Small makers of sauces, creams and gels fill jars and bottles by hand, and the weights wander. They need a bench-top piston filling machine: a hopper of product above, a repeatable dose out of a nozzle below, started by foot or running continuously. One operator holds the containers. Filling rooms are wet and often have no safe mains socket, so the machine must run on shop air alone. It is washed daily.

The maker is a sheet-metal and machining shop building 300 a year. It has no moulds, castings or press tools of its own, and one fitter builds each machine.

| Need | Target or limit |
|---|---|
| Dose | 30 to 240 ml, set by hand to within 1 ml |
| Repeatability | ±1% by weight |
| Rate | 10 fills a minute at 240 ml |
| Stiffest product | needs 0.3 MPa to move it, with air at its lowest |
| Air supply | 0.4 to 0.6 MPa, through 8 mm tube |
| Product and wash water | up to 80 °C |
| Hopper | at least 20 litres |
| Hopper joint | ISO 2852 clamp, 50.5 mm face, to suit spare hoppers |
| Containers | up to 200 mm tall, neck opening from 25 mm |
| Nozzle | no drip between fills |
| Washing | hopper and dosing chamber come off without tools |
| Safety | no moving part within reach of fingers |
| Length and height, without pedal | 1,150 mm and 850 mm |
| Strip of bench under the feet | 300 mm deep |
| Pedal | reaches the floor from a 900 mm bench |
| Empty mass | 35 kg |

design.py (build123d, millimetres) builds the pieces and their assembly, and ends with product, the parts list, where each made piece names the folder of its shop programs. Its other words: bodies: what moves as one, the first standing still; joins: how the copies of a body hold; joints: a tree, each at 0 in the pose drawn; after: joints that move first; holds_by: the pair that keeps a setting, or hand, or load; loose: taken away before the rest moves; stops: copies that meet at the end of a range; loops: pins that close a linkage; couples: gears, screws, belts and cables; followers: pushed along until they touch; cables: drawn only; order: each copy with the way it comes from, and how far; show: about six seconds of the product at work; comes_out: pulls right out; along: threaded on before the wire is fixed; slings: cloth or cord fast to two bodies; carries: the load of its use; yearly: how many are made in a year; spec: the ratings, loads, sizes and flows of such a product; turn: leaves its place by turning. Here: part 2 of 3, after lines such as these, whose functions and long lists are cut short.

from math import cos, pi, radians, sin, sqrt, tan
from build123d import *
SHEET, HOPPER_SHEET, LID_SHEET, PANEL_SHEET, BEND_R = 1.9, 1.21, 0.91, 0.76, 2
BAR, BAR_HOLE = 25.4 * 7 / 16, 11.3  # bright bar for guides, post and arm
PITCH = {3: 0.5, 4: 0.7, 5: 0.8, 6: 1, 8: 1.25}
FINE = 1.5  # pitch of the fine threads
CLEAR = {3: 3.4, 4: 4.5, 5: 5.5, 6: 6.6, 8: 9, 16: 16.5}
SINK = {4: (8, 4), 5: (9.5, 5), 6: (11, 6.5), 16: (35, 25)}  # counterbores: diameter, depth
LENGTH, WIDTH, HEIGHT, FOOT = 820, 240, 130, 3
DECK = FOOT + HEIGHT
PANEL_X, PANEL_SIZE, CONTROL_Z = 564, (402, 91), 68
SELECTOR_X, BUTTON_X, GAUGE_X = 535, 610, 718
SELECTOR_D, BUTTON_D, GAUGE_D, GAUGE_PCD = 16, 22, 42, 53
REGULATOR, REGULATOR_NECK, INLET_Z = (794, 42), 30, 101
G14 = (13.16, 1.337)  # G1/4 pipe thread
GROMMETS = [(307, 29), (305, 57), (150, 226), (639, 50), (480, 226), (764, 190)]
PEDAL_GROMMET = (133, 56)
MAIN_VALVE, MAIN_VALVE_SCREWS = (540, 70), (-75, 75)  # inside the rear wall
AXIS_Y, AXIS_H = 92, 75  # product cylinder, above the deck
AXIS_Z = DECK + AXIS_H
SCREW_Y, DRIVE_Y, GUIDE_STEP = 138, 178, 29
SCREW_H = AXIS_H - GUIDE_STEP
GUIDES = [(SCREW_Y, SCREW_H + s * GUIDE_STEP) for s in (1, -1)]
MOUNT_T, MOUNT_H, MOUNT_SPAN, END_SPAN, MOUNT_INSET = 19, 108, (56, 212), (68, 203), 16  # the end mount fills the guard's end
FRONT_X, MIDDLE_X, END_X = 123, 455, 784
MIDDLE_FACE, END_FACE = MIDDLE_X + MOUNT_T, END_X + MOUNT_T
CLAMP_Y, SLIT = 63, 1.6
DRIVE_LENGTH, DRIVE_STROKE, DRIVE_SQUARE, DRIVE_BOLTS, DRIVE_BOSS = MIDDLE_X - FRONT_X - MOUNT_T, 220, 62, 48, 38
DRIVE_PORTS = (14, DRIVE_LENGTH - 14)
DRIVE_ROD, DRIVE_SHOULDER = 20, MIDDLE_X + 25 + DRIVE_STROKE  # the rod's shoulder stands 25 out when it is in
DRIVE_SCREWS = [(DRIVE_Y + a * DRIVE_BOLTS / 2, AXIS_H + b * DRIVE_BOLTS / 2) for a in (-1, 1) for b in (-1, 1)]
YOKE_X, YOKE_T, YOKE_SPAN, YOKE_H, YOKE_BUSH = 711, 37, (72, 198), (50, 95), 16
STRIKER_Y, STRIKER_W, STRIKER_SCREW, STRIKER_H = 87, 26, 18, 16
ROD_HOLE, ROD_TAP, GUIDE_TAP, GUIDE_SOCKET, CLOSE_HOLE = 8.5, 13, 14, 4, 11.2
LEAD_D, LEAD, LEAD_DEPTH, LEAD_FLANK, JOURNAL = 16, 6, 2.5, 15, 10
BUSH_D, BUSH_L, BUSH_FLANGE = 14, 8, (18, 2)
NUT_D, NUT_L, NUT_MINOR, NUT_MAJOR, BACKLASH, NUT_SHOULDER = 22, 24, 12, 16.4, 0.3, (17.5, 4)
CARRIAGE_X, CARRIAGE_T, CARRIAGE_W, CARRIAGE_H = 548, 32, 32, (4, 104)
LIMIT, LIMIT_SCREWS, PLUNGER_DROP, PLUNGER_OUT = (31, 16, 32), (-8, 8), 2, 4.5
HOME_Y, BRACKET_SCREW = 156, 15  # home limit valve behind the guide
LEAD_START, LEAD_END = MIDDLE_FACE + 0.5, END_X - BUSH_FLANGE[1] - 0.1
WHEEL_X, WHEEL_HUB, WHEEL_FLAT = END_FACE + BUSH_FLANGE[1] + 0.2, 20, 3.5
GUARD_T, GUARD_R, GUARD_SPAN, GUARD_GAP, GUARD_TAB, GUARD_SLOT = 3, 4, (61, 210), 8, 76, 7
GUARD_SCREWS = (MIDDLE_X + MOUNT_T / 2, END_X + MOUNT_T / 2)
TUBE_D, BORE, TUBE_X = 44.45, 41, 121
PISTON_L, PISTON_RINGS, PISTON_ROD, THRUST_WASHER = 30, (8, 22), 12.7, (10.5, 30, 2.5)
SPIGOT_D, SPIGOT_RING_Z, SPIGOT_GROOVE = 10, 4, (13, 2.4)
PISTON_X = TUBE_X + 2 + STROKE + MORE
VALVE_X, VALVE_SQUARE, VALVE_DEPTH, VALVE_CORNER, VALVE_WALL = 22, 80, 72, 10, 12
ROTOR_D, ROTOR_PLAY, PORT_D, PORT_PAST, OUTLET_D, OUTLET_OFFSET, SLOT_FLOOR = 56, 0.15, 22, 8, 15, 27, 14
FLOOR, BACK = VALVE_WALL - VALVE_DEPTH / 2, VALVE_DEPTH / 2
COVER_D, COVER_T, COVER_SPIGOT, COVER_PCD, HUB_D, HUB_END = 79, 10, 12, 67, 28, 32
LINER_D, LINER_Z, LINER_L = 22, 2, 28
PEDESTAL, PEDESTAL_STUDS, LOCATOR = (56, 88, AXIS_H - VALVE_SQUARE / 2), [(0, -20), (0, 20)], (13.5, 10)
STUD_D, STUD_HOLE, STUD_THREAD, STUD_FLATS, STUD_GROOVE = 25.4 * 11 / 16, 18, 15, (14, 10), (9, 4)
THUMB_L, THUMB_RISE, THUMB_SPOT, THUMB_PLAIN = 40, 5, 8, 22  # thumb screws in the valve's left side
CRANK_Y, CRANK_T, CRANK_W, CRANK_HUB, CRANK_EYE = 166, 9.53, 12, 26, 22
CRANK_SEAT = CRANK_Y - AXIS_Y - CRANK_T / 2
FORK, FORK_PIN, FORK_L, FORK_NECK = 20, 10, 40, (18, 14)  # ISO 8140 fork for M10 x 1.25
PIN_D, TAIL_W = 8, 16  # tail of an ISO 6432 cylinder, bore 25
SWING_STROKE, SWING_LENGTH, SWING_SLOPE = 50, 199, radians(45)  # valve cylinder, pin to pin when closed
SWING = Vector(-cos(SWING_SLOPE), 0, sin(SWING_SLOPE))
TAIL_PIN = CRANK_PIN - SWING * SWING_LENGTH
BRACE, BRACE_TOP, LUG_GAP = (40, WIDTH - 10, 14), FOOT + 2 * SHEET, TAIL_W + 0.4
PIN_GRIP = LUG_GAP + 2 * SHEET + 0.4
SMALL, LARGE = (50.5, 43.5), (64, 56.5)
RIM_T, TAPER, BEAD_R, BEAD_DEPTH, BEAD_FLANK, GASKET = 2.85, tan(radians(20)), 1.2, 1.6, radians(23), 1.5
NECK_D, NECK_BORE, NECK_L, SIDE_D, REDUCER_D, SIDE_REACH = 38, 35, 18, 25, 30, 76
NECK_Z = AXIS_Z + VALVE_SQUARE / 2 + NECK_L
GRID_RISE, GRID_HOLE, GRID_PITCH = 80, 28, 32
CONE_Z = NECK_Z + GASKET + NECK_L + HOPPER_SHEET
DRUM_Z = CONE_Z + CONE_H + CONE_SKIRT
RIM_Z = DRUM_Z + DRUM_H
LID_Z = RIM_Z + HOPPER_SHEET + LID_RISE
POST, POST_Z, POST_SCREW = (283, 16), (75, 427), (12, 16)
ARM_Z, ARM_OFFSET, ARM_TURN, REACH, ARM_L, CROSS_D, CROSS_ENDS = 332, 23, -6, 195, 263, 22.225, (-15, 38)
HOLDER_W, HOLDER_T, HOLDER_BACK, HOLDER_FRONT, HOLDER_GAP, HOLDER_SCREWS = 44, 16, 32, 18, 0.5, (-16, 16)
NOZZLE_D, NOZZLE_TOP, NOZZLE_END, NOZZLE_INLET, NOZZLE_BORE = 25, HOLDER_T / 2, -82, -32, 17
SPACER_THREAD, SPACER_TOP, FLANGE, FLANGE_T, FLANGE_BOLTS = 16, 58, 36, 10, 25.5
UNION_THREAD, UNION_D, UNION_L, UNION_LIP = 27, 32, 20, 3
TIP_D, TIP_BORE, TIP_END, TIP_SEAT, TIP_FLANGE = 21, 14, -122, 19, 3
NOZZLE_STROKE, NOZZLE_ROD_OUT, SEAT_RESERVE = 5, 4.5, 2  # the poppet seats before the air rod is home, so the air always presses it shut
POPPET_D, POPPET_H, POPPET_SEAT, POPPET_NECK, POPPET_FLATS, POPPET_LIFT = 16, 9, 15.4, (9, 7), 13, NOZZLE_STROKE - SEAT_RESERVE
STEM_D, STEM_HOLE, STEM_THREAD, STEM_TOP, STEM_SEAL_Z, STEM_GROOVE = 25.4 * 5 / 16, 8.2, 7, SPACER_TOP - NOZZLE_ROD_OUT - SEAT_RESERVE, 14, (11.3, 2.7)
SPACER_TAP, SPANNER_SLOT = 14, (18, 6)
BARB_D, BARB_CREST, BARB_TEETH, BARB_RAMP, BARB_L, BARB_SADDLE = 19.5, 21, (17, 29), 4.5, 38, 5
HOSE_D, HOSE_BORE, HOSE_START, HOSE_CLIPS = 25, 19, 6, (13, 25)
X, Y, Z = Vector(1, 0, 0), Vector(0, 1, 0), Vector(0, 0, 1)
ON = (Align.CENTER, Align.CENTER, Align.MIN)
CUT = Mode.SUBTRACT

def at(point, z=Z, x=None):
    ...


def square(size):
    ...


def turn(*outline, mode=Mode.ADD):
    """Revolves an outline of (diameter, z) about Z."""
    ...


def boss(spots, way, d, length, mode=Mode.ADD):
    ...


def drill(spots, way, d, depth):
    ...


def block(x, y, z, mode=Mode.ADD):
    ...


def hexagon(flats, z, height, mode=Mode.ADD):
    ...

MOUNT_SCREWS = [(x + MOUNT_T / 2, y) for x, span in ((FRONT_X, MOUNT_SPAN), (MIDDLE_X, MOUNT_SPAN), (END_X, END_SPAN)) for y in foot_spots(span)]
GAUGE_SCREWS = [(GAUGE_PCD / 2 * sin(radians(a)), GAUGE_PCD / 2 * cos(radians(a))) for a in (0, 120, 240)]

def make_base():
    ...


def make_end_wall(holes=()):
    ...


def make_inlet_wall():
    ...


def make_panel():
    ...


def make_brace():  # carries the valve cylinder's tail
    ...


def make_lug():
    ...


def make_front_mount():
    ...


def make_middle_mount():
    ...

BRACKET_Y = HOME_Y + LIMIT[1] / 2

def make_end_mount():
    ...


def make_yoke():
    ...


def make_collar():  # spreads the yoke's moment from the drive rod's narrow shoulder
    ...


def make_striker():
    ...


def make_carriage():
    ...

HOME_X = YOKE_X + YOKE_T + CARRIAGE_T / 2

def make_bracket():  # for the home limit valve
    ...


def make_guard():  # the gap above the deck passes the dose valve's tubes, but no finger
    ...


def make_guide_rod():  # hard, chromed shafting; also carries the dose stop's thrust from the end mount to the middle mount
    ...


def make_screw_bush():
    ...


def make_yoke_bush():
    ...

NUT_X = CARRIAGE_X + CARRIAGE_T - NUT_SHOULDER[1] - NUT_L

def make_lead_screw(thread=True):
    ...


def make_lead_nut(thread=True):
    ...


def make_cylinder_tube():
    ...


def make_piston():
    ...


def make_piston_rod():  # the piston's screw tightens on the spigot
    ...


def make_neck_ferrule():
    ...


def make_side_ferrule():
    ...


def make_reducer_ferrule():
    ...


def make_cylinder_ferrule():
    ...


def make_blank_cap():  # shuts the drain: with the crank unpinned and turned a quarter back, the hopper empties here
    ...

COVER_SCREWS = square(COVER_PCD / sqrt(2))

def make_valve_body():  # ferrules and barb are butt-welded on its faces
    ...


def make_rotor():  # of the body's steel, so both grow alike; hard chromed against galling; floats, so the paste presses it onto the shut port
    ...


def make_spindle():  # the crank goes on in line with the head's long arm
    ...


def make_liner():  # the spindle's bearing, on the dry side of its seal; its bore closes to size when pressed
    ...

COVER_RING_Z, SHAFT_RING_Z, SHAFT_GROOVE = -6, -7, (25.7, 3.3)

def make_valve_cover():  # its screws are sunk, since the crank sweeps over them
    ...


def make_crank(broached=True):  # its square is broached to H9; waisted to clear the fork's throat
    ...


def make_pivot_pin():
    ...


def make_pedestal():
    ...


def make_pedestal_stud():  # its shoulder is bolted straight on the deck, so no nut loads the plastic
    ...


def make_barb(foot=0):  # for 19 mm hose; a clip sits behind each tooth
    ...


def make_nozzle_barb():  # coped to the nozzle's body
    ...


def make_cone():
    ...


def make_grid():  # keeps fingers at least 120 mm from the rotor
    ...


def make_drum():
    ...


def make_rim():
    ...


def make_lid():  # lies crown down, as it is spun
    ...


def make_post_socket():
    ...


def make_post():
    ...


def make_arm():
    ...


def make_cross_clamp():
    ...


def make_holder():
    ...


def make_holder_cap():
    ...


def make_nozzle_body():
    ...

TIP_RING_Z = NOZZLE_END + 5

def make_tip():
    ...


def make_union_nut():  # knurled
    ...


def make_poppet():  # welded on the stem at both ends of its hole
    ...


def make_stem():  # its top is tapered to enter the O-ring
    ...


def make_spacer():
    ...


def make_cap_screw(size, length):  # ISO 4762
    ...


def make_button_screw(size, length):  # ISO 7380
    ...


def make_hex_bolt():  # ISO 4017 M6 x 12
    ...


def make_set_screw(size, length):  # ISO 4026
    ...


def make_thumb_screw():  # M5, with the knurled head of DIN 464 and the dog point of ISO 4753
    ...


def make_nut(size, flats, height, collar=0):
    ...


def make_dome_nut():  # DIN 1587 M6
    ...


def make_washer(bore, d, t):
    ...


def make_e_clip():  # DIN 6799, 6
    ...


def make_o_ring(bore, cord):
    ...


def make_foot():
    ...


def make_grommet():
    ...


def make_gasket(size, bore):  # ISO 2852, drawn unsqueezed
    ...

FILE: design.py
def make_clamp(size, half):  # ISO 2852 hinged clamp: half 1, or half -1 with the eye bolt and wing nut
    d, bolt = size[0], size[0] / 2 + 12
    root, lip = GASKET / 2 + RIM_T - TAPER, GASKET / 2 + RIM_T + 4 * TAPER
    with BuildPart() as p:
        turn((d - 8, lip), (d + 2, root), (d + 2, -root), (d - 8, -lip), (d - 8, -8), (d + 6, -8), (d + 11, -5.5), (d + 11, 5.5), (d + 6, 8), (d - 8, 8))
        block((-d, d), (-1.5, 1.5), (-8, 8), CUT)
        with BuildSketch():
            with Locations((-bolt + 3, 0)):
                SlotOverall(26, 12, rotation=90)
            with Locations((bolt, -6), (bolt, 8)):
                RectangleRounded(17, 9, 3)
        extrude(amount=6.5, both=True)
        boss([(x, y, -8) for x, y in ((3 - bolt, -7), (3 - bolt, 7), (bolt + 1, 8))], Z, 6, 16)
        block((-d, d), (0, -half * d), (-9, 9), CUT)
        if half < 0:
            boss([(bolt + 1, 3.5, 0)], -Y, 7, 16)
            boss([(bolt + 1, -10, 0)], -Y, 13, 18)
            with BuildSketch(Plane.YZ.offset(bolt - 1.5)):
                with Locations((-36, 0)):
                    Ellipse(13, 15)
                    Circle(5, mode=CUT)
            extrude(amount=5)
    return p.part

def make_lever(length):  # adjustable ratchet lever with an M6 stud
    with BuildPart() as p:
        turn((0, -length), (5, -length), (6, 0.5 - length), (6, 0), (13, 0), (13, 8), (18, 9), (18, 20), (13, 29), (8, 29), (8, 32), (0, 32))
        with BuildSketch(Plane.XZ):
            Polygon((4, 15), (56, 30), (58, 28), (68, 31), (69, 35), (63, 37), (4, 27), align=None)
        extrude(amount=4.5, both=True)
        fillet([e for e in p.edges().filter_by(GeomType.LINE) if e.length > 40 and e.center().X > 10], 2)
    return p.part


def make_knob():
    with BuildPart() as p:
        turn((0, 0), (36, 0), (34, 2), (26, 3), (32, 9), (46, 14), (58, 15), (58, 17), (0, 18))
        drill([(0, 0)], Z, 5, 10)
    return p.part


def make_handwheel():
    with BuildPart() as p:
        turn((0, 0), (30, 0), (30, 10), (76, 10), (83, 13), (83, 20), (79, 23), (66, 23), (60, 16), (24, 16), (20, WHEEL_HUB), (0, WHEEL_HUB))
        with BuildSketch():
            Circle(JOURNAL / 2)
            with Locations((WHEEL_FLAT + 0.05, 0)):
                Rectangle(JOURNAL, JOURNAL, align=(Align.MIN, Align.CENTER), mode=CUT)
        extrude(amount=WHEEL_HUB, mode=CUT)
        boss([(33, 0, 11)], Z, 18, 13)
    return p.part


def make_wheel_handle():
    with BuildPart() as p:
        turn((0, 0), (11, 0), (11, 6), (16, 24), (15, 33), (12, 35), (8, 35), (8, 34), (0, 34))
        hexagon(4, 31, 3, CUT)
    return p.part


def make_hose_clip():
    with BuildPart() as p:
        add(make_washer(HOSE_D - 0.8, HOSE_D + 0.6, 6).moved(Pos(0, 0, -3)))
        block((HOSE_D / 2, HOSE_D / 2 + 6), (-6, 6), (-3, 3))
        boss([(HOSE_D / 2 + 3.5, 6, 0)], Y, 5.5, 4)
    return p.part


# ---- Bought air parts
def make_drive_cylinder():  # tie-rod cylinder, bore 50, rod 20
    cap = 27
    with BuildPart() as p:
        with BuildSketch(Plane.XY, Plane.XY.offset(DRIVE_LENGTH - cap)):
            RectangleRounded(DRIVE_SQUARE, DRIVE_SQUARE, 7)
        extrude(amount=cap)
        Cylinder(28, DRIVE_LENGTH, align=ON)
        boss(square(DRIVE_BOLTS), Z, 12, DRIVE_LENGTH)
        boss([(0, 0, DRIVE_LENGTH)], Z, DRIVE_BOSS, 15)
        drill([(0, 0, 34)], Z, 50, DRIVE_STROKE + 25)
        drill([(0, 0, 34)], Z, DRIVE_ROD + 0.1, DRIVE_LENGTH)
        drill([(0, DRIVE_SQUARE / 2, u) for u in DRIVE_PORTS], -Y, G14[0], 11)
        drill(square(DRIVE_BOLTS), Z, 6, 16)
        drill([(*s, DRIVE_LENGTH) for s in square(DRIVE_BOLTS)], -Z, 6, 16)
    return p.part


def make_drive_rod():
    piston = MIDDLE_X - 34 - DRIVE_SHOULDER
    with BuildPart() as p:
        turn((0, piston - 25), (49.9, piston - 25), (49.9, piston), (DRIVE_ROD, piston), (DRIVE_ROD, 0), (16, 0), (16, 32), (0, 32))
    return p.part


def make_speed_control():  # G1/4
    with BuildPart() as p:
        turn((0, -9), (G14[0], -9), (G14[0], 0), (16, 0), (16, 3), (18, 3), (18, 15), (14, 18), (0, 18))
        boss([(0, 0, 10)], X, 13, 26)
    return p.part


def make_needle():
    with BuildPart() as p:
        hexagon(10, 18, 5)
        turn((0, 23), (5, 23), (5, 33), (11, 33), (11, 39), (9, 40), (0, 40))
    return p.part


SWING_PORTS = (22, 118)


def make_valve_cylinder():  # ISO 6432, bore 25
    with BuildPart() as p:
        turn((0, 14), (30, 14), (30, 126), (22, 126), (22, 148), (0, 148))
        boss([(0, -TAIL_W / 2, 0)], Y, 18, TAIL_W)
        block((-9, 9), (-TAIL_W / 2, TAIL_W / 2), (0, 14))
        boss([(0, 0, z) for z in SWING_PORTS], Y, 10, 19)
        drill([(0, -TAIL_W / 2, 0)], Y, PIN_D, TAIL_W)
        drill([(0, 0, 40)], Z, 25, SWING_STROKE + 20)
        drill([(0, 0, 40)], Z, 10.1, 120)
    return p.part


def make_valve_rod():  # with its lock nut and fork
    half, foot = FORK / 2, SWING_LENGTH - FORK_L
    with BuildPart() as p:
        turn((0, 40), (24.9, 40), (24.9, 60), (10, 60), (10, foot), (FORK_NECK[0], foot), (FORK_NECK[0], foot + FORK_NECK[1]), (0, foot + FORK_NECK[1]))
        hexagon(17, foot - 5, 5)
        block((-half, half), (-half, half), (foot + FORK_NECK[1], SWING_LENGTH + 12))
        block((-half, half), (-FORK_PIN / 2, FORK_PIN / 2), (SWING_LENGTH - FORK, SWING_LENGTH + 12), CUT)
        drill([(0, -half, SWING_LENGTH)], Y, FORK_PIN, FORK)
    return p.part


def make_fork_pin():  # its spring clips onto the fork's neck, and comes off by hand
    half, foot, neck, leaf = FORK / 2, SWING_LENGTH - FORK_L + 3, FORK_NECK[0], 0.6
    with BuildPart() as p:
        boss([(0, 0, foot)], Z, neck + 2 * leaf, 8)
        block((-3, 3), (0, half + leaf), (foot, foot + 8))
        drill([(0, 0, foot)], Z, neck, 8)
        block((leaf - neck / 2, neck / 2 - leaf), (-neck, 0), (foot, foot + 8), CUT)
        block((-6, 6), (half, half + leaf), (foot, SWING_LENGTH + 7))
        boss([(0, half, SWING_LENGTH)], -Y, FORK_PIN - 0.05, FORK + 1)
    return p.part


NOZZLE_DRIVE, NOZZLE_PORTS = 41, (SPACER_TOP + 34, SPACER_TOP + 11)


def make_nozzle_cylinder():  # compact cylinder, bore 20
    with BuildPart() as p:
        with BuildSketch(Plane.XY.offset(SPACER_TOP)) as outline:
            Rectangle(FLANGE, FLANGE)
            chamfer(outline.vertices(), 2.5)
            with Locations((-4, -FLANGE / 2), (FLANGE / 2, 0), (-FLANGE / 2, 0)):  # sensor grooves
                Rectangle(4, 4, mode=CUT)
        extrude(amount=NOZZLE_DRIVE)
        boss([(0, 0, z) for z in NOZZLE_PORTS], Y, 11, 36)
        drill([(0, 0, SPACER_TOP + NOZZLE_DRIVE)], -Z, 21, 1.5)
        drill([(0, 0, SPACER_TOP + 12)], Z, 20, NOZZLE_STROKE + 8)
        drill([(0, 0, SPACER_TOP)], Z, 10.1, 12)
        drill([(*s, SPACER_TOP) for s in square(FLANGE_BOLTS)], Z, CLEAR[5], NOZZLE_DRIVE)
        drill([(*s, SPACER_TOP + NOZZLE_DRIVE) for s in square(FLANGE_BOLTS)], -Z, 9, 7)
    return p.part


def make_nozzle_rod():
    piston = SPACER_TOP + 12 + POPPET_LIFT
    with BuildPart() as p:
        turn((0, STEM_TOP), (10, STEM_TOP), (10, piston), (19.9, piston), (19.9, piston + 8), (0, piston + 8))
        drill([(0, 0, STEM_TOP)], Z, 5, 10)
        for s in (-1, 1):  # spanner flats
            block((s * 4, s * 5), (-5, 5), (STEM_TOP, STEM_TOP + 4.5), CUT)
    return p.part


ELBOWS, ELBOW_DROP = (-6.5, 6.5), 20


def make_limit_valve():  # 3/2 plunger valve
    with BuildPart() as p:
        Box(*LIMIT)
        chamfer(p.edges().filter_by(Axis.Z), 0.8)
        drill([(0, -LIMIT[1] / 2, v) for v in LIMIT_SCREWS], Y, CLEAR[4], LIMIT[1])
        drill([(LIMIT[0] / 2, 0, -PLUNGER_DROP)], -X, 5.1, 12)
    return p.part


def make_plunger():
    with BuildPart() as p:
        turn((0, 0), (3.5, 0), (5, -1), (5, -12), (0, -12))
    return p.part


def make_elbow():
    with BuildPart() as p:
        boss([(0, 0, -4)], -Z, 10.5, ELBOW_DROP)
        boss([(0, 0, -ELBOW_DROP)], -Y, 9.5, 14)
    return p.part


def make_elbow_nut():
    with BuildPart() as p:
        hexagon(10, -4, 4)
    return p.part


def make_gauge():
    with BuildPart() as p:
        turn((0, -24), (GAUGE_D, -24), (GAUGE_D, 0), (62, 0), (62, 1.5), (60, 2), (0, 2))
        boss([(0, 0, -24)], -Z, 10, 14)
        drill(GAUGE_SCREWS, Z, CLEAR[3], 2)
    return p.part


def make_bezel():
    with BuildPart() as p:
        turn((38, 2), (45, 2), (45, 5), (42, 7), (38, 7))
    return p.part


def make_dial():  # ticks from 0 to 10 bar
    with BuildPart() as p:
        boss([(0, 0, 2)], Z, 38, 2)
        with Locations((0, 0, 4)):
            with PolarLocations(15, 11, start_angle=-45, angular_range=270, endpoint=True):
                Box(4, 0.6, 0.8, mode=CUT)
    return p.part


def make_pointer():
    with BuildPart() as p:
        with BuildSketch(Plane.XY.offset(4)):
            Polygon((-15, -0.3), (8, -1.3), (8, 1.3), (-15, 0.3), align=None)
            Circle(2.2)
        extrude(amount=1)
    return p.part


def make_selector():  # 3/2 pull valve
    with BuildPart() as p:
        boss([(0, 0)], -Z, SELECTOR_D, 40)
        hexagon(19, 0, 4)
        drill([(0, 0, 4)], -Z, 7.1, 14)
    return p.part


def make_selector_knob():
    with BuildPart() as p:
        turn((0, -5), (7, -5), (7, 9), (12, 9), (13, 15), (19, 19), (19, 24), (14, 27), (0, 28))
    return p.part


def make_reset_valve():  # 3/2 push-button valve
    with BuildPart() as p:
        turn((0, -40), (BUTTON_D, -40), (BUTTON_D, 0), (30, 0), (30, 4), (27, 7), (21.2, 7), (21.2, 2), (0, 2))
    return p.part


def make_reset_button():
    with BuildPart() as p:
        turn((0, 5), (21, 5), (21, 9), (18, 10), (0, 10.5))
    return p.part


def make_regulator():  # filter-regulator
    with BuildPart() as p:
        block((-19, 19), (-19, 19), (-48, 0))
        turn((0, -112), (14, -112), (32, -100), (32, -48), (0, -48))
        turn((0, 0), (REGULATOR_NECK, 0), (REGULATOR_NECK, 12), (0, 12))
        boss([(0, 0, INLET_Z - DECK + SHEET)], -X, 14, 36)
        drill([(19, 0, INLET_Z - DECK + SHEET)], -X, G14[0], 13)
    return p.part


def make_regulator_knob():
    with BuildPart() as p:
        turn((0, 12), (29.5, 12), (28, 44), (24, 47), (0, 47))
        with Locations((0, 0, 18)):
            with PolarLocations(15, 10):
                Cylinder(1.6, 30, align=ON, mode=CUT)
    return p.part


def make_regulator_nut():
    with BuildPart() as p:
        turn((REGULATOR_NECK, 0), (46, 0), (46, 2), (REGULATOR_NECK, 2))
        add(make_nut(REGULATOR_NECK, 37, 7))
    return p.part


INLET_SEAT = REGULATOR[0] + 19 - LENGTH


def make_sleeve_valve():  # G1/4; its shoulder seals on the regulator
    with BuildPart() as p:
        turn((0, INLET_SEAT - 10), (G14[0], INLET_SEAT - 10), (G14[0], INLET_SEAT), (16, INLET_SEAT), (16, 46), (0, 46))
        hexagon(19, 1, 5)
        hexagon(19, 41, 6)
    return p.part


def make_sleeve():
    with BuildPart() as p:
        turn((16.1, 6), (25, 6), (27, 7), (27, 15), (25.5, 16), (25.5, 26), (27, 27), (27, 35), (25, 36), (16.1, 36))
    return p.part

def make_inlet_fitting():  # push-in, for 8 mm tube
    with BuildPart() as p:
        hexagon(14, 47, 11)
        turn((0, 58), (10, 58), (10, 60), (15, 60), (15, 62), (0, 62))
        drill([(0, 0, 62)], -Z, 8, 13)
    return p.part


MAIN_PORTS = [14 * n - 77 for n in range(12)]  # three A, three B, six P


def make_main_valve():  # 5/2 double-pilot valve on a manifold with push-in ports and silencers
    with BuildPart() as p:
        block((-95, 95), (-25, 0), (-15, 15))
        block((-45, 45), (-23, -1), (15, 45))
        boss([(u, -25, 0) for u in MAIN_PORTS], -Y, 11, 8)
        boss([(-55, -12, 32)], X, 10, 110)
        boss([(-25, -12, -15), (25, -12, -15)], -Z, 12, 18)
        drill([(u, 0, 0) for u in MAIN_VALVE_SCREWS], -Y, 5, 12)
    return p.part


def make_pedal():
    with BuildPart() as p:
        with BuildSketch(Plane.XZ):
            Polygon((0, 0), (0, 42), (-45, 42), (-45, 32), (-140, 22), (-140, 17), (-50, 24), (-50, 6), (-140, 6), (-140, 0), align=None)
        extrude(amount=32, both=True)
    return p.part


# ---- Places
def along_x(x, y=0, z=DECK):
    return at((x, y, z), X, Y)


VALVE = at((VALVE_X, AXIS_Y, AXIS_Z), Y, Z)
DRIVE = along_x(FRONT_X + MOUNT_T, DRIVE_Y, AXIS_Z)
SWINGER = at(TAIL_PIN, SWING, Y.cross(SWING))
STAND = Location((*POST, ARM_Z), (0, 0, ARM_TURN))
NOZZLE = STAND * Pos(ARM_OFFSET, -REACH, 0)
VALVE_BARB = VALVE * at((0, OUTLET_OFFSET, -BACK), -Z, X)
NOZZLE_BARB = NOZZLE * at((-NOZZLE_D / 2, 0, NOZZLE_INLET), -X, Z)
DOSE_VALVE = Pos(CARRIAGE_X + CARRIAGE_T / 2, AXIS_Y, DECK + SCREW_H)

HOME_VALVE = Location((HOME_X, HOME_Y, AXIS_Z), (0, 0, 180))
WHEEL = at((WHEEL_X, SCREW_Y, DECK + SCREW_H), X, Z)
SPEED_CONTROLS = [Location((FRONT_X + MOUNT_T + u, DRIVE_Y, AXIS_Z + DRIVE_SQUARE / 2), (0, 0, a)) for u, a in zip(DRIVE_PORTS, (110, 55))]
SLEEVE_VALVE = along_x(LENGTH, REGULATOR[1], INLET_Z)
CLAMPS = [Location((VALVE_X, AXIS_Y, NECK_Z + GASKET / 2), (0, 0, -20)), at((VALVE_X - SIDE_REACH - GASKET / 2, AXIS_Y, AXIS_Z), -X, Z),
          at((VALVE_X + SIDE_REACH + GASKET / 2, AXIS_Y, AXIS_Z), -X, Z) * Rot(0, 0, 10)]
PEDAL, PEDAL_LOOP = (320, 300, 0), (760, 300, 22)
COIL_X, COIL_R, COIL_TURNS, COIL_RISE = 540, 60, 3, 4.5  # the pedal has 2 m of tube, to reach the floor; the slack lies coiled behind the machine
HOSE_BEND = [(30, -48, 178), (13, -100, 147), (22, -157, 143), (62, -199, 185), (105, -191, 233), (156, -173, 271)]


def on_panel(x):
    return at((x, -PANEL_SHEET, CONTROL_Z), -Y, X)


def point(place, *local):
    return (place * Pos(*local)).position


def way(place, direction):
    return point(place, *direction) - place.position


HOSE_LINE = Spline(point(VALVE_BARB, 0, 0, BARB_L), *HOSE_BEND, point(NOZZLE_BARB, 0, 0, BARB_L), tangents=(way(VALVE_BARB, Z), way(NOZZLE_BARB, -Z)))


def make_hose():
    with BuildPart() as p:
        with BuildLine() as path:
            Line(point(VALVE_BARB, 0, 0, HOSE_START), HOSE_LINE @ 0)
            add(HOSE_LINE)
            Line(HOSE_LINE @ 1, point(NOZZLE_BARB, 0, 0, HOSE_START))
        with BuildSketch(Plane(VALVE_BARB).offset(HOSE_START)):
            Circle(HOSE_D / 2)
            Circle(HOSE_BORE / 2, mode=CUT)
        sweep(path=path.wire(), is_frenet=True)
    return p.part


if __name__ == "__main__":
    m4x10, m4x25, m5x16, m5x50 = (make_cap_screw(*s) for s in ((4, 10), (4, 25), (5, 16), (5, 50)))
    m6x12, m6x16, m6x20, m6x25, m8x16 = (make_cap_screw(*s) for s in ((6, 12), (6, 16), (6, 20), (6, 25), (8, 16)))
    b3x8, b5x12 = make_button_screw(3, 8), make_button_screw(5, 12)
    washer4, washer8, heavy_washer = make_washer(4.3, 9, 0.8), make_washer(8.4, 16, 1.6), make_washer(6.4, 17, 3)
    nut3, nut4, nut5, nut8, nut16 = make_nut(3, 5.5, 2.4), make_nut(4, 7, 3.2, 1.8), make_nut(5, 8, 4.7), make_nut(8, 13, 6.8, 2.4), make_nut(16, 24, 8)
    foot, grommet, lug, guide, bush, neck = make_foot(), make_grommet(), make_lug(), make_guide_rod(), make_screw_bush(), make_neck_ferrule()
    piston_ring, hose_clip, pedestal_stud, thumb_screw = make_o_ring(35, 3.5), make_hose_clip(), make_pedestal_stud(), make_thumb_screw()
    clamp, clamp_back = make_clamp(SMALL, -1), make_clamp(SMALL, 1)
    limit, plunger, elbow, elbow_nut, speed, needle = make_limit_valve(), make_plunger(), make_elbow(), make_elbow_nut(), make_speed_control(), make_needle()
    under, screw_z, side = DECK - SHEET, DECK + SCREW_H, SIDE_REACH + GASKET / 2
    elbows = [Pos(u, 0, -LIMIT[2] / 2) for u in ELBOWS]
    assembly = Compound(children=[
        Location() * make_base(),  # Base-1
        along_x(0, WIDTH / 2, FOOT + HEIGHT / 2) * make_end_wall(),  # End wall-1
        along_x(LENGTH - SHEET, WIDTH / 2, FOOT + HEIGHT / 2) * make_inlet_wall(),  # Inlet wall-1
        Pos(TAIL_PIN.X, WIDTH / 2, FOOT + SHEET) * make_brace(),  # Brace-1
        *[Location((TAIL_PIN.X, CRANK_Y + s * LUG_GAP / 2, BRACE_TOP), (0, 0, 90 - 90 * s)) * lug for s in (-1, 1)],  # Lug
        *[Pos(x, y, FOOT) * foot for x in (12, LENGTH - 12) for y in (12, WIDTH - 12)],  # Foot
        *[place * grommet for place in [Pos(*g, DECK) for g in GROMMETS] + [along_x(LENGTH, *PEDAL_GROMMET)]],  # Grommet
        at((PANEL_X, 0, CONTROL_Z), -Y, X) * make_panel(),  # Panel-1
        on_panel(GAUGE_X) * make_gauge(),  # Gauge-1
        on_panel(GAUGE_X) * make_bezel(),  # Gauge bezel-1
        on_panel(GAUGE_X) * make_dial(),  # Gauge dial-1
        on_panel(GAUGE_X) * Rot(0, 0, 35) * make_pointer(),  # Gauge pointer-1
        *[on_panel(GAUGE_X) * Pos(*s, 2) * b3x8 for s in GAUGE_SCREWS],  # Gauge screw
        *[at((GAUGE_X + u, SHEET, CONTROL_Z + v), Y) * nut3 for u, v in GAUGE_SCREWS],  # Gauge nut
        on_panel(SELECTOR_X) * make_selector(),  # Selector-1
        on_panel(SELECTOR_X) * make_selector_knob(),  # Selector knob-1
        at((SELECTOR_X, SHEET, CONTROL_Z), Y) * nut16,  # Selector nut-1
        on_panel(BUTTON_X) * make_reset_valve(),  # Reset valve-1
        on_panel(BUTTON_X) * make_reset_button(),  # Reset button-1
        at((BUTTON_X, SHEET, CONTROL_Z), Y) * make_nut(BUTTON_D, 27, 5),  # Reset nut-1
        Pos(*REGULATOR, under) * make_regulator(),  # Regulator-1
        Pos(*REGULATOR, under) * make_regulator_knob(),  # Regulator knob-1
        Pos(*REGULATOR, DECK) * make_regulator_nut(),  # Regulator nut-1
        SLEEVE_VALVE * make_sleeve_valve(),  # Sleeve valve-1
        SLEEVE_VALVE * make_sleeve(),  # Sleeve-1
        SLEEVE_VALVE * make_inlet_fitting(),  # Inlet fitting-1
        Pos(MAIN_VALVE[0], WIDTH - SHEET, MAIN_VALVE[1]) * make_main_valve(),  # Main valve-1
        *[at((MAIN_VALVE[0] + u, WIDTH, MAIN_VALVE[1]), Y) * b5x12 for u in MAIN_VALVE_SCREWS],  # Main valve screw
        Pos(*PEDAL) * make_pedal(),  # Pedal-1
        along_x(FRONT_X) * make_front_mount(),  # Front mount-1
        along_x(MIDDLE_X) * make_middle_mount(),  # Middle mount-1
        along_x(END_X) * make_end_mount(),  # End mount-1
        *[at((*s, under), -Z) * washer8 for s in MOUNT_SCREWS],  # Mount washer
        *[at((*s, under - 1.6), -Z) * m8x16 for s in MOUNT_SCREWS],  # Mount screw
        DRIVE * make_drive_cylinder(),  # Drive cylinder-1
        along_x(DRIVE_SHOULDER, DRIVE_Y, AXIS_Z) * make_drive_rod(),  # Drive rod-1
        along_x(DRIVE_SHOULDER, DRIVE_Y, AXIS_Z) * make_collar(),  # Drive collar-1
        *[place * speed for place in SPEED_CONTROLS],  # Speed control
        *[place * needle for place in SPEED_CONTROLS],  # Throttle needle
        *[at((x, y, DECK + h), w) * m6x25 for x, w in ((MIDDLE_FACE - SINK[6][1], X), (FRONT_X + SINK[6][1], -X)) for y, h in DRIVE_SCREWS],  # Drive screw
        *[along_x(MIDDLE_FACE - GUIDE_SOCKET, y, DECK + h) * guide for y, h in GUIDES],  # Guide rod
        *[at((x, y, DECK + h), w) * m6x20 for x, w in ((END_FACE - SINK[6][1], X), (MIDDLE_X + SINK[6][1], -X)) for y, h in GUIDES],  # Guide screw
        *[at((x, SCREW_Y, screw_z), w) * bush for x, w in ((MIDDLE_FACE - BUSH_FLANGE[1], -X), (END_X, X), (END_FACE, -X))],  # Screw bush
        at((LEAD_START, SCREW_Y, screw_z), X, Z) * make_lead_screw(),  # Lead screw-1
        at((NUT_X, SCREW_Y, screw_z), X, Z) * make_lead_nut(),  # Lead nut-1
        WHEEL * make_handwheel(),  # Handwheel-1
        WHEEL * Pos(33, 0, 24) * make_wheel_handle(),  # Wheel handle-1
        WHEEL * Pos(0, 0, WHEEL_HUB) * heavy_washer,  # Wheel washer-1
        WHEEL * Pos(0, 0, WHEEL_HUB + 3) * make_dome_nut(),  # Wheel nut-1
        along_x(CARRIAGE_X) * make_carriage(),  # Carriage-1
        at((DOSE_VALVE.position.X, SCREW_Y + NUT_D / 2 + 6, screw_z), Y) * make_set_screw(5, 6),  # Set screw-1
        Location((DOSE_VALVE.position.X, SCREW_Y, AXIS_Z + BAR / 2 + 32), (0, 0, 180)) * make_lever(32),  # Lock lever-1
        Location((MIDDLE_X + MOUNT_T / 2, CLAMP_Y, DECK + MOUNT_H), (0, 0, 180)) * make_lever(45),  # Clamp lever-1
        DOSE_VALVE * limit,  # Dose valve-1
        DOSE_VALVE * at((LIMIT[0] / 2 + PLUNGER_OUT, 0, -PLUNGER_DROP), X) * plunger,  # Dose plunger-1
        *[DOSE_VALVE * e * elbow for e in elbows],  # Dose elbow
        *[DOSE_VALVE * e * elbow_nut for e in elbows],  # Dose nipple
        *[DOSE_VALVE * at((0, -LIMIT[1] / 2, v), -Y) * m4x25 for v in LIMIT_SCREWS],  # Dose valve screw
        HOME_VALVE * limit,  # Home valve-1
        HOME_VALVE * at((CARRIAGE_T / 2, 0, -PLUNGER_DROP), X) * plunger,  # Home plunger-1
        *[HOME_VALVE * e * elbow for e in elbows],  # Home elbow
        *[HOME_VALVE * e * elbow_nut for e in elbows],  # Home nipple
        Pos(END_X, BRACKET_Y, AXIS_Z) * make_bracket(),  # Bracket-1
        *[at((END_X - SHEET, BRACKET_Y + BRACKET_SCREW, AXIS_Z + v), -X) * m4x10 for v in LIMIT_SCREWS],  # Bracket screw
        *[HOME_VALVE * at((0, LIMIT[1] / 2, v), Y) * m4x25 for v in LIMIT_SCREWS],  # Home valve screw
        *[at((HOME_X, BRACKET_Y + SHEET, AXIS_Z + v), Y) * washer4 for v in LIMIT_SCREWS],  # Home valve washer
        *[at((HOME_X, BRACKET_Y + SHEET + 0.8, AXIS_Z + v), Y) * nut4 for v in LIMIT_SCREWS],  # Home valve nut
        along_x(YOKE_X) * make_yoke(),  # Yoke-1
        along_x(YOKE_X + 0.5, SCREW_Y, AXIS_Z) * make_yoke_bush(),  # Yoke bush-1
        along_x(YOKE_X + YOKE_T - SINK[16][1], DRIVE_Y, AXIS_Z) * nut16,  # Drive nut-1
        at((YOKE_X, STRIKER_Y + STRIKER_W / 2, DECK + YOKE_H[0]), -Y, X) * make_striker(),  # Striker-1
        at((YOKE_X + STRIKER_SCREW, STRIKER_Y, DECK + YOKE_H[0] - STRIKER_H), -Z) * m6x25,  # Striker screw-1
        along_x(PISTON_X, AXIS_Y, AXIS_Z) * make_piston_rod(),  # Piston rod-1
        along_x(YOKE_X + YOKE_T, AXIS_Y, AXIS_Z) * washer8,  # Rod washer-1
        along_x(YOKE_X + YOKE_T + 1.6, AXIS_Y, AXIS_Z) * nut8,  # Rod nut-1
        along_x(PISTON_X, AXIS_Y, AXIS_Z) * make_piston(),  # Piston-1
        *[along_x(PISTON_X + z, AXIS_Y, AXIS_Z) * piston_ring for z in PISTON_RINGS],  # Piston O-ring
        along_x(PISTON_X + SPIGOT_RING_Z, AXIS_Y, AXIS_Z) * make_o_ring(10, 1.8),  # Spigot O-ring-1
        along_x(PISTON_X + PISTON_L, AXIS_Y, AXIS_Z) * make_washer(*THRUST_WASHER),  # Thrust washer-1
        at((PISTON_X, AXIS_Y, AXIS_Z), -X) * heavy_washer,  # Piston washer-1
        at((PISTON_X - 3, AXIS_Y, AXIS_Z), -X) * make_hex_bolt(),  # Piston screw-1
        along_x(TUBE_X, AXIS_Y, AXIS_Z) * make_cylinder_tube(),  # Cylinder tube-1
        VALVE * at(Y * (SIDE_REACH + GASKET), Y) * make_cylinder_ferrule(),  # Cylinder ferrule-1
        Pos(0, 0, DECK + MOUNT_H) * make_guard(),  # Guard-1
        *[Pos(x, SCREW_Y, DECK + MOUNT_H + GUARD_T) * b5x12 for x in GUARD_SCREWS],  # Guard screw
        Pos(VALVE_X, AXIS_Y, DECK) * make_pedestal(),  # Pedestal-1
        *[Pos(VALVE_X + u, AXIS_Y + v, DECK) * pedestal_stud for u, v in PEDESTAL_STUDS],  # Pedestal stud
        *[at((VALVE_X + u, AXIS_Y + v, under), -Z) * washer8 for u, v in PEDESTAL_STUDS],  # Pedestal washer
        *[at((VALVE_X + u, AXIS_Y + v, under - 1.6), -Z) * nut8 for u, v in PEDESTAL_STUDS],  # Pedestal nut
        VALVE * make_valve_body(),  # Valve body-1
        *[VALVE * at((THUMB_RISE - VALVE_SQUARE / 2, u - STUD_GROOVE[0] / 2 - THUMB_L, v), -Y) * thumb_screw for u, v in PEDESTAL_STUDS],  # Thumb screw
        *[at((VALVE_X, AXIS_Y, z), w) * neck for z, w in ((NECK_Z, -Z), (NECK_Z + GASKET, Z))],  # Neck ferrule
        VALVE * at(-Y * SIDE_REACH, Y) * make_side_ferrule(),  # Side ferrule-1
        VALVE * at(Y * SIDE_REACH, -Y) * make_reducer_ferrule(),  # Reducer ferrule-1
        VALVE * at(-Y * (SIDE_REACH + GASKET), -Y) * make_blank_cap(),  # Blank cap-1
        VALVE_BARB * make_barb(),  # Barb-1
        NOZZLE_BARB * make_nozzle_barb(),  # Nozzle barb-1
        Pos(VALVE_X, AXIS_Y, NECK_Z + GASKET / 2) * make_gasket(SMALL, NECK_BORE),  # Gasket-1
        VALVE * at(-Y * side, Y) * make_gasket(SMALL, PORT_D),  # Side gasket-1
        VALVE * at(Y * side, Y) * make_gasket(LARGE, BORE),  # Cylinder gasket-1
        *[place * clamp for place in CLAMPS[:2]],  # Clamp
        *[place * clamp_back for place in CLAMPS[:2]],  # Clamp back
        CLAMPS[2] * make_clamp(LARGE, -1),  # Cylinder clamp-1
        CLAMPS[2] * make_clamp(LARGE, 1),  # Cylinder clamp back-1
        VALVE * make_rotor(),  # Rotor-1
        VALVE * make_spindle(),  # Spindle-1
        VALVE * Pos(0, 0, BACK + LINER_Z) * make_liner(),  # Rotor bush-1
        VALVE * Pos(0, 0, BACK) * make_valve_cover(),  # Valve cover-1
        VALVE * Pos(0, 0, BACK + COVER_RING_Z) * make_o_ring(52, 2.5),  # Cover O-ring-1
        VALVE * Pos(0, 0, BACK + SHAFT_RING_Z) * make_o_ring(21, 2.5),  # Shaft O-ring-1

        *[VALVE * Pos(*s, BACK + COVER_T - SINK[5][1]) * m5x16 for s in COVER_SCREWS],  # Cover screw
        VALVE * Pos(0, 0, CRANK_SEAT) * make_crank(),  # Crank-1
        VALVE * Pos(0, 0, CRANK_SEAT + CRANK_T) * heavy_washer,  # Crank washer-1
        VALVE * Pos(0, 0, CRANK_SEAT + CRANK_T + 3) * m6x12,  # Crank screw-1
        SWINGER * make_valve_cylinder(),  # Valve cylinder-1
        SWINGER * make_valve_rod(),  # Valve rod-1
        SWINGER * make_fork_pin(),  # Fork pin-1
        at(TAIL_PIN + Y * (PIN_GRIP / 2 - 0.1), -Y, -Z) * make_pivot_pin(),  # Pivot pin-1
        at(TAIL_PIN - Y * (PIN_GRIP / 2 + 0.15), -Y, X) * make_e_clip(),  # Pin clip-1
        Pos(VALVE_X, AXIS_Y, CONE_Z) * make_cone(),  # Hopper cone-1
        Pos(VALVE_X, AXIS_Y, CONE_Z + GRID_RISE) * make_grid(),  # Hopper grid-1
        Pos(VALVE_X, AXIS_Y, DRUM_Z) * make_drum(),  # Hopper drum-1

        Pos(VALVE_X, AXIS_Y, RIM_Z) * make_rim(),  # Hopper rim-1
        at((VALVE_X, AXIS_Y, LID_Z), -Z) * make_lid(),  # Lid-1
        Pos(VALVE_X, AXIS_Y, LID_Z + LID_SHEET) * make_knob(),  # Knob-1
        at((VALVE_X, AXIS_Y, LID_Z), -Z) * make_button_screw(5, 10),  # Knob screw-1
        Pos(*POST, POST_Z[0]) * make_post_socket(),  # Post socket-1
        at((POST[0] + POST_SCREW[0], 0, POST_Z[0] + POST_SCREW[1]), -Y) * make_button_screw(6, 25),  # Post screw-1
        Pos(*POST, POST_Z[0]) * make_post(),  # Post-1
        STAND * at((0, 0, 0), X, Y) * make_cross_clamp(),  # Cross clamp-1
        *[STAND * place * m6x16 for place in (at(-X * (BAR / 2 + 16), -X), at(X * (ARM_OFFSET + BAR / 2 + 16), X))],  # Stand screw
        NOZZLE * at(Y * HOLDER_BACK, Y) * make_arm(),  # Arm-1
        NOZZLE * make_holder(),  # Holder-1
        NOZZLE * Rot(0, 0, 180) * make_holder_cap(),  # Holder cap-1
        *[NOZZLE * at((u, SINK[4][1] - HOLDER_FRONT, 0), -Y) * m4x25 for u in HOLDER_SCREWS],  # Holder screw
        NOZZLE * make_nozzle_body(),  # Nozzle body-1
        NOZZLE * Pos(0, 0, STEM_SEAL_Z) * make_o_ring(7.5, 2),  # Stem O-ring-1
        NOZZLE * make_spacer(),  # Spacer-1
        NOZZLE * make_nozzle_cylinder(),  # Nozzle cylinder-1
        NOZZLE * make_nozzle_rod(),  # Nozzle rod-1
        *[NOZZLE * Pos(*s, SPACER_TOP + NOZZLE_DRIVE - 7) * m5x50 for s in square(FLANGE_BOLTS)],  # Flange screw
        *[NOZZLE * at((*s, SPACER_TOP - FLANGE_T), -Z, (-s[1], s[0], 0)) * nut5 for s in square(FLANGE_BOLTS)],  # Flange nut
        NOZZLE * make_stem(),  # Stem-1
        NOZZLE * make_tip(),  # Tip-1
        NOZZLE * Pos(0, 0, TIP_RING_Z) * make_o_ring(16.5, 1.5),  # Tip O-ring-1
        NOZZLE * Pos(0, 0, NOZZLE_END - TIP_FLANGE - UNION_LIP) * make_union_nut(),  # Union nut-1
        NOZZLE * make_poppet(),  # Poppet-1
        Location() * make_hose(),  # Hose-1
        *[place * Pos(0, 0, z) * hose_clip for place in (VALVE_BARB, NOZZLE_BARB) for z in HOSE_CLIPS],  # Hose clip
    ])


# ---- Product
STAINLESS, ALUMINIUM, POLISHED, BLACK = "stainless steel 304", "aluminium 6061-T6", "polished stainless steel", "#1b1b1d"
BLUE_TUBE, BLACK_TUBE = "#2a6fd6 plastic", "black plastic"


def thread(male, d, pitch, start, end):
    return {"male": male, "d": d, "pitch": pitch, "from": start, "to": end}


def axial(male, d, pitch, z0, z1):
    return thread(male, d, pitch, (0, 0, z0), (0, 0, z1))


def made(material, finish, *names, **more):
    return {name: {"folder": name.lower().replace(" ", "_"), "material": material, "finish": finish, **more} for name in names}


def bought(what, *names, finish="stainless steel", material=STAINLESS, **more):
    return {name: {"bought": what, "finish": finish, "material": material, **more} for name in names}


def seal(what, *names):
    return bought(what, *names, finish="#e9e4dc rubber", material="silicone")


def plastic(what, *names, finish="black plastic", **more):
    return bought(what, *names, finish=finish, material="PA6-GF30", **more)


def alloy(what, *names, finish="aluminium", **more):
    return bought(what, *names, finish=finish, material=ALUMINIUM, **more)


def brass(what, *names, finish="brass", **more):
    return bought(what, *names, finish=finish, material="brass CW617N", **more)


def one(*names):
    return [f"{name}-1" for name in names]


def some(name, last, first=1):
    return [f"{name}-{n}" for n in range(first, last + 1)]


def put(copies, side, travel, **more):
    return {"put": [copies] if isinstance(copies, str) else copies, "from": side, "travel": travel, **more}


def laid(how, *copies):
    return {"put": list(copies), "in_place": how}


def shut(clamp, n, place):
    return put(f"{clamp} back-{n}", way(place, Y), 42), put(f"{clamp}-{n}", way(place, -Y), 50)


def group(name, first, *steps):
    return {"group": name, "steps": [{"put": [first] if isinstance(first, str) else first}, *steps]}


def tube(d, finish, *stations):
    """An air tube through stations of (body, point) or (body, point, direction)."""
    spots = [Vector(s[1]) for s in stations]
    ways = [Vector(s[2]) if len(s) > 2 else spots[n + 1] - spots[n - 1] for n, s in enumerate(stations)]
    return {"d": d, "finish": finish, "through": [[s[0], p, w.normalized()] for s, p, w in zip(stations, spots, ways)]}


def fixed(*stations):
    return [("frame", *s) if len(s) == 2 else ("frame", s) for s in stations]


def port(n):
    return ("frame", (MAIN_VALVE[0] + MAIN_PORTS[n], WIDTH - SHEET - 33, MAIN_VALVE[1]), Y)


def pilot(side):
    return ("frame", (MAIN_VALVE[0] + 55 * side, WIDTH - SHEET - 12, MAIN_VALVE[1] + 32), -X * side)


def down(n, shift=0):
    """Through grommet n into the base."""
    return [("frame", (GROMMETS[n][0] + shift, GROMMETS[n][1], DECK + h), -Z) for h in (6, -8)]


def control(x, u, v, way_in):
    return ("frame", (x + u, 40 - PANEL_SHEET, CONTROL_Z + v), -Y * way_in)


def out_of(body, place, spot, direction):
    return (body, point(place, *spot), way(place, direction))


def elbow_mouth(body, place, n):
    return out_of(body, place, (ELBOWS[n], -14, -LIMIT[2] / 2 - ELBOW_DROP), -Y)


def under_guard(n):
    return out_of("carriage", DOSE_VALVE, (ELBOWS[n], GUARD_SPAN[0] - AXIS_Y + GUARD_T / 2, GUARD_GAP / 2 - SCREW_H), -Y)


def run(normal, *spots):
    """Places along a pair of air tubes; x points across the pair."""
    return [at(p, Vector(b) - a, (Vector(b) - a).cross(Vector(normal))) for a, p, b in zip(spots, spots[1:], spots[2:])]


NOZZLE_RUN = run((1, -2, 0), (289, -140, 416), (298, -90, 419), (333, -10, 428), (364, 20, 386), (326, 34, 290), (301, 38, 189), (306, 43, 140))
DOSE_RUN = run(Y, (560, 52, 137), (551, 45, 168), (556, 45, 214), (586, 46, 238), (625, 48, 229), (638, 50, 192), (639, 50, 152), (639, 50, 130))
PEDAL_COIL = [Location((COIL_X, PEDAL[1] + COIL_R, 2 + COIL_RISE * n / 4), (0, 0, 90 * n)) * at(-Y * COIL_R, X, Y) for n in range(4 * COIL_TURNS + 1)]
PEDAL_RUN = run(X, PEDAL_LOOP, (828, 288, 62), (868, 235, 86), (880, 180, 86), (826, 133, 56))


def strand(places, shift, *bodies):
    """One tube of a pair; its first places move with these bodies."""
    return [out_of(body, place, (shift, 0, 0), Z) for body, place in zip([*bodies, *["frame"] * len(places)], places)]


def pedal_tube(s):
    return [*fixed(((PEDAL[0], PEDAL[1] + 8 * s, 22), X)), *strand([*PEDAL_COIL, at(PEDAL_LOOP, X, Y), *PEDAL_RUN], 2 * s),
            *fixed(*[((LENGTH + u, PEDAL_GROMMET[0], PEDAL_GROMMET[1] + 2 * s), -X) for u in (6, -10)])]


def tie(body, place, d):
    """A nylon tie round a pair of tubes."""
    wide, narrow = d + 0.7, d / 2 + 0.7
    return tube(1.5, "white plastic", *[out_of(body, place, *s) for s in ((X * wide, Y), (Y * narrow, -X), (-X * wide, -Y), (-Y * narrow, X), (X * wide + Y * 3, Y))])


def hose_wire(pitch=8):
    """The steel spiral in the hose's wall, by quarter turns."""
    quarters, radius, stations = 4 * round(HOSE_LINE.length / pitch), (HOSE_D + HOSE_BORE) / 4, []
    for n in range(quarters + 1):
        ahead = HOSE_LINE % (n / quarters)
        stations.append(out_of("frame", at(HOSE_LINE @ (n / quarters), ahead, ahead.cross(Z)) * Rot(0, 0, 90 * n), (radius, 0, 0), (0, 2 * pi * radius, pitch)))
    return tube(1, "stainless steel", *stations)


# A fills: drive rod in, rotor to the outlet, poppet down. B draws. The selector passes the pedal's signal or steady air to the home
# valve, which starts the fill
AIR = [
    tube(6, BLUE_TUBE, out_of("frame", SPEED_CONTROLS[1], (26, 0, 10), X), *fixed((474, 220, 232)), *down(4), *fixed((455, 185, 95)), port(0)),
    tube(6, BLUE_TUBE, out_of("valve cylinder", SWINGER, (0, 19, SWING_PORTS[0]), Y), *fixed((200, 205, 55), (430, 165, 50)), port(1)),
    tube(5, BLACK_TUBE, out_of("arm", NOZZLE, (0, 36, NOZZLE_PORTS[0]), Y), *strand(NOZZLE_RUN, -3, "arm"), *down(1), *fixed((440, 130, 70)), port(2)),
    tube(6, BLUE_TUBE, out_of("frame", SPEED_CONTROLS[0], (26, 0, 10), X), *fixed((146, 226, 220)), *down(2), *fixed((230, 200, 105), (470, 150, 90)), port(3)),
    tube(6, BLUE_TUBE, out_of("valve cylinder", SWINGER, (0, 19, SWING_PORTS[1]), Y), *fixed((125, 210, 95), (230, 185, 75), (480, 140, 60)), port(4)),
    tube(6, BLUE_TUBE, out_of("arm", NOZZLE, (0, 36, NOZZLE_PORTS[1]), Y), *strand(NOZZLE_RUN, 3, "arm"), *down(0), *fixed((340, 70, 85), (490, 115, 80)), port(5)),
    tube(4, BLUE_TUBE, control(SELECTOR_X, -4, -3, -1), port(6)),
    tube(4, BLUE_TUBE, control(BUTTON_X, -6, -3, -1), port(7)),
    tube(4, BLUE_TUBE, elbow_mouth("carriage", DOSE_VALVE, 0), under_guard(0), *strand(DOSE_RUN, 2, "carriage", "carriage"), *down(3, 2), *fixed((585, 140, 90)), port(8)),
    tube(4, BLUE_TUBE, ("frame", (GAUGE_X, 38 - PANEL_SHEET, CONTROL_Z), Y), *fixed((650, 120, 55)), port(9)),
    tube(8, BLUE_TUBE, ("frame", (REGULATOR[0] - 36, REGULATOR[1], INLET_Z), -X), *fixed((690, 110, 85)), port(10)),
    tube(4, BLUE_TUBE, *pedal_tube(1), *fixed((680, 160, 60)), port(11)),
    tube(4, BLUE_TUBE, *pedal_tube(-1), *fixed((600, 105, 35)), control(SELECTOR_X, 4, -3, 1)),
    tube(4, BLUE_TUBE, elbow_mouth("frame", HOME_VALVE, 0), *down(5, 2), *fixed((720, 150, 110), (560, 90, 105)), control(SELECTOR_X, 0, 4, 1)),
    tube(4, BLUE_TUBE, elbow_mouth("frame", HOME_VALVE, 1), *down(5, -2), *fixed((700, 215, 105)), pilot(1)),
    tube(4, BLUE_TUBE, elbow_mouth("carriage", DOSE_VALVE, 1), under_guard(1), *strand(DOSE_RUN, -2, "carriage", "carriage"), *down(3, -2), *fixed((630, 85, 85)), control(BUTTON_X, 6, -3, 1)),
    tube(4, BLUE_TUBE, control(BUTTON_X, 0, 6, -1), *fixed((560, 130, 112), (455, 200, 112)), pilot(-1)),
]
TIES = [tie("arm", NOZZLE_RUN[0], 6), tie("carriage", DOSE_RUN[0], 4), *[tie("frame", p, 6) for p in NOZZLE_RUN[1:]],
        *[tie("frame", p, 4) for p in (DOSE_RUN[2], DOSE_RUN[5], PEDAL_RUN[2])]]

DRIVE_UNIT, SWING_UNIT, NOZZLE_UNIT = "tie-rod air cylinder 50 x 220", "ISO 6432 air cylinder 25 x 50 with ISO 8140 rod fork", "compact air cylinder 20 x 5"
DOSE_UNIT, HOME_UNIT, GAUGE_UNIT = "3/2 plunger limit valve with push-in elbows", "3/2 plunger home valve with push-in elbows", "panel pressure gauge 40 mm, 10 bar"
SLEEVE_UNIT, REGULATOR_UNIT, WHEEL_UNIT = "3/2 sleeve air valve G1/4 with push-in fitting", "air filter-regulator G1/4", "handwheel 80 with handle"
SELECTOR_UNIT, RESET_UNIT, THROTTLE_UNIT = "3/2 pull-knob air valve, 16 mm", "3/2 push-button air valve, 22 mm", "one-way air throttle G1/4"
ARM_WAY, TURN = way(STAND, Y), 360 / LEAD
DROP, DRAW_IN = ARM_Z - AXIS_Z - (BAR + TUBE_D) / 2, REACH - HOLDER_BACK - CROSS_D / 2
ROTOR_AT, POPPET_AT = VALVE.position, NOZZLE.position

product = {
    "name": "Pneumatic piston filler for pastes, 25 to 250 ml",
    "yearly": 300,
    "pieces": {
        **made(STAINLESS, "brushed stainless steel", "Base", "End wall", "Inlet wall", "Brace", "Lug", "Bracket"),
        **made(STAINLESS, "stainless steel", "Crank", "Pivot pin", "Post socket", "Lead screw"),
        **made("hardened shaft steel", "chrome", "Guide rod"),
        **made("steel C45", "zinc steel", "Drive collar"),
        **made(STAINLESS, POLISHED, "Hopper cone", "Hopper drum", "Hopper rim", "Hopper grid", "Lid", "Neck ferrule", "Side ferrule", "Reducer ferrule", "Cylinder ferrule", "Blank cap",
               "Valve body", "Spindle", "Valve cover", "Barb", "Nozzle barb", "Cylinder tube", "Piston rod", "Post", "Cross clamp", "Tip", "Poppet"),
        **made(STAINLESS, POLISHED, "Arm", threads=[axial(True, 8, PITCH[8], -2.5, -11)]),
        **made(STAINLESS, POLISHED, "Nozzle body", threads=[axial(True, SPACER_THREAD, FINE, NOZZLE_TOP + 3, NOZZLE_TOP + 11), axial(True, UNION_THREAD, FINE, NOZZLE_END, NOZZLE_END + 12)]),
        **made(STAINLESS, "stainless steel", "Union nut", threads=[axial(False, UNION_THREAD, FINE, UNION_LIP + 4, UNION_L)]),
        **made(STAINLESS, POLISHED, "Stem", threads=[axial(True, 5, PITCH[5], STEM_TOP + 2, STEM_TOP + STEM_THREAD)]),
        **made(ALUMINIUM, "#3c3d42", "Front mount", "Middle mount", "End mount"),
        **made(ALUMINIUM, BLACK, "Yoke", "Striker", "Carriage", "Holder cap"),
        **made(ALUMINIUM, BLACK, "Holder", threads=[thread(False, 8, PITCH[8], (0, HOLDER_BACK, 0), (0, HOLDER_BACK - 13, 0))]),
        **made(ALUMINIUM, BLACK, "Spacer", threads=[axial(False, SPACER_THREAD, FINE, NOZZLE_TOP, NOZZLE_TOP + SPACER_TAP)]),
        **made("aluminium 5052-H32", "#2a2fb0 paint", "Panel"),
        **made("brass C360", "brass", "Lead nut", "Screw bush"),
        **made("phosphor bronze", "bronze", "Yoke bush"),
        **made("PTFE", "white plastic", "Piston"),
        **made(STAINLESS, "chrome", "Rotor"),
        **made("acetal (POM)", "white plastic", "Pedestal", "Rotor bush"),
        **made("acrylic", "clear", "Guard"),
        **made(STAINLESS, "stainless steel", "Pedestal stud"),
        # Thread lock on the crank, piston, striker, guide, drive, bracket and set screws, the drive, wheel and flange nuts and the arm; a light grade on the stem, which is unscrewed for washing
        **bought("ISO4762 M4x10", "Bracket screw"),
        **bought("ISO4762 M5x50", "Flange screw"),
        **bought("ISO4762 M4x25", "Dose valve screw", "Home valve screw", "Holder screw"),
        **bought("ISO4762 M5x16", "Cover screw"),
        **bought("ISO4762 M6x12", "Crank screw"),
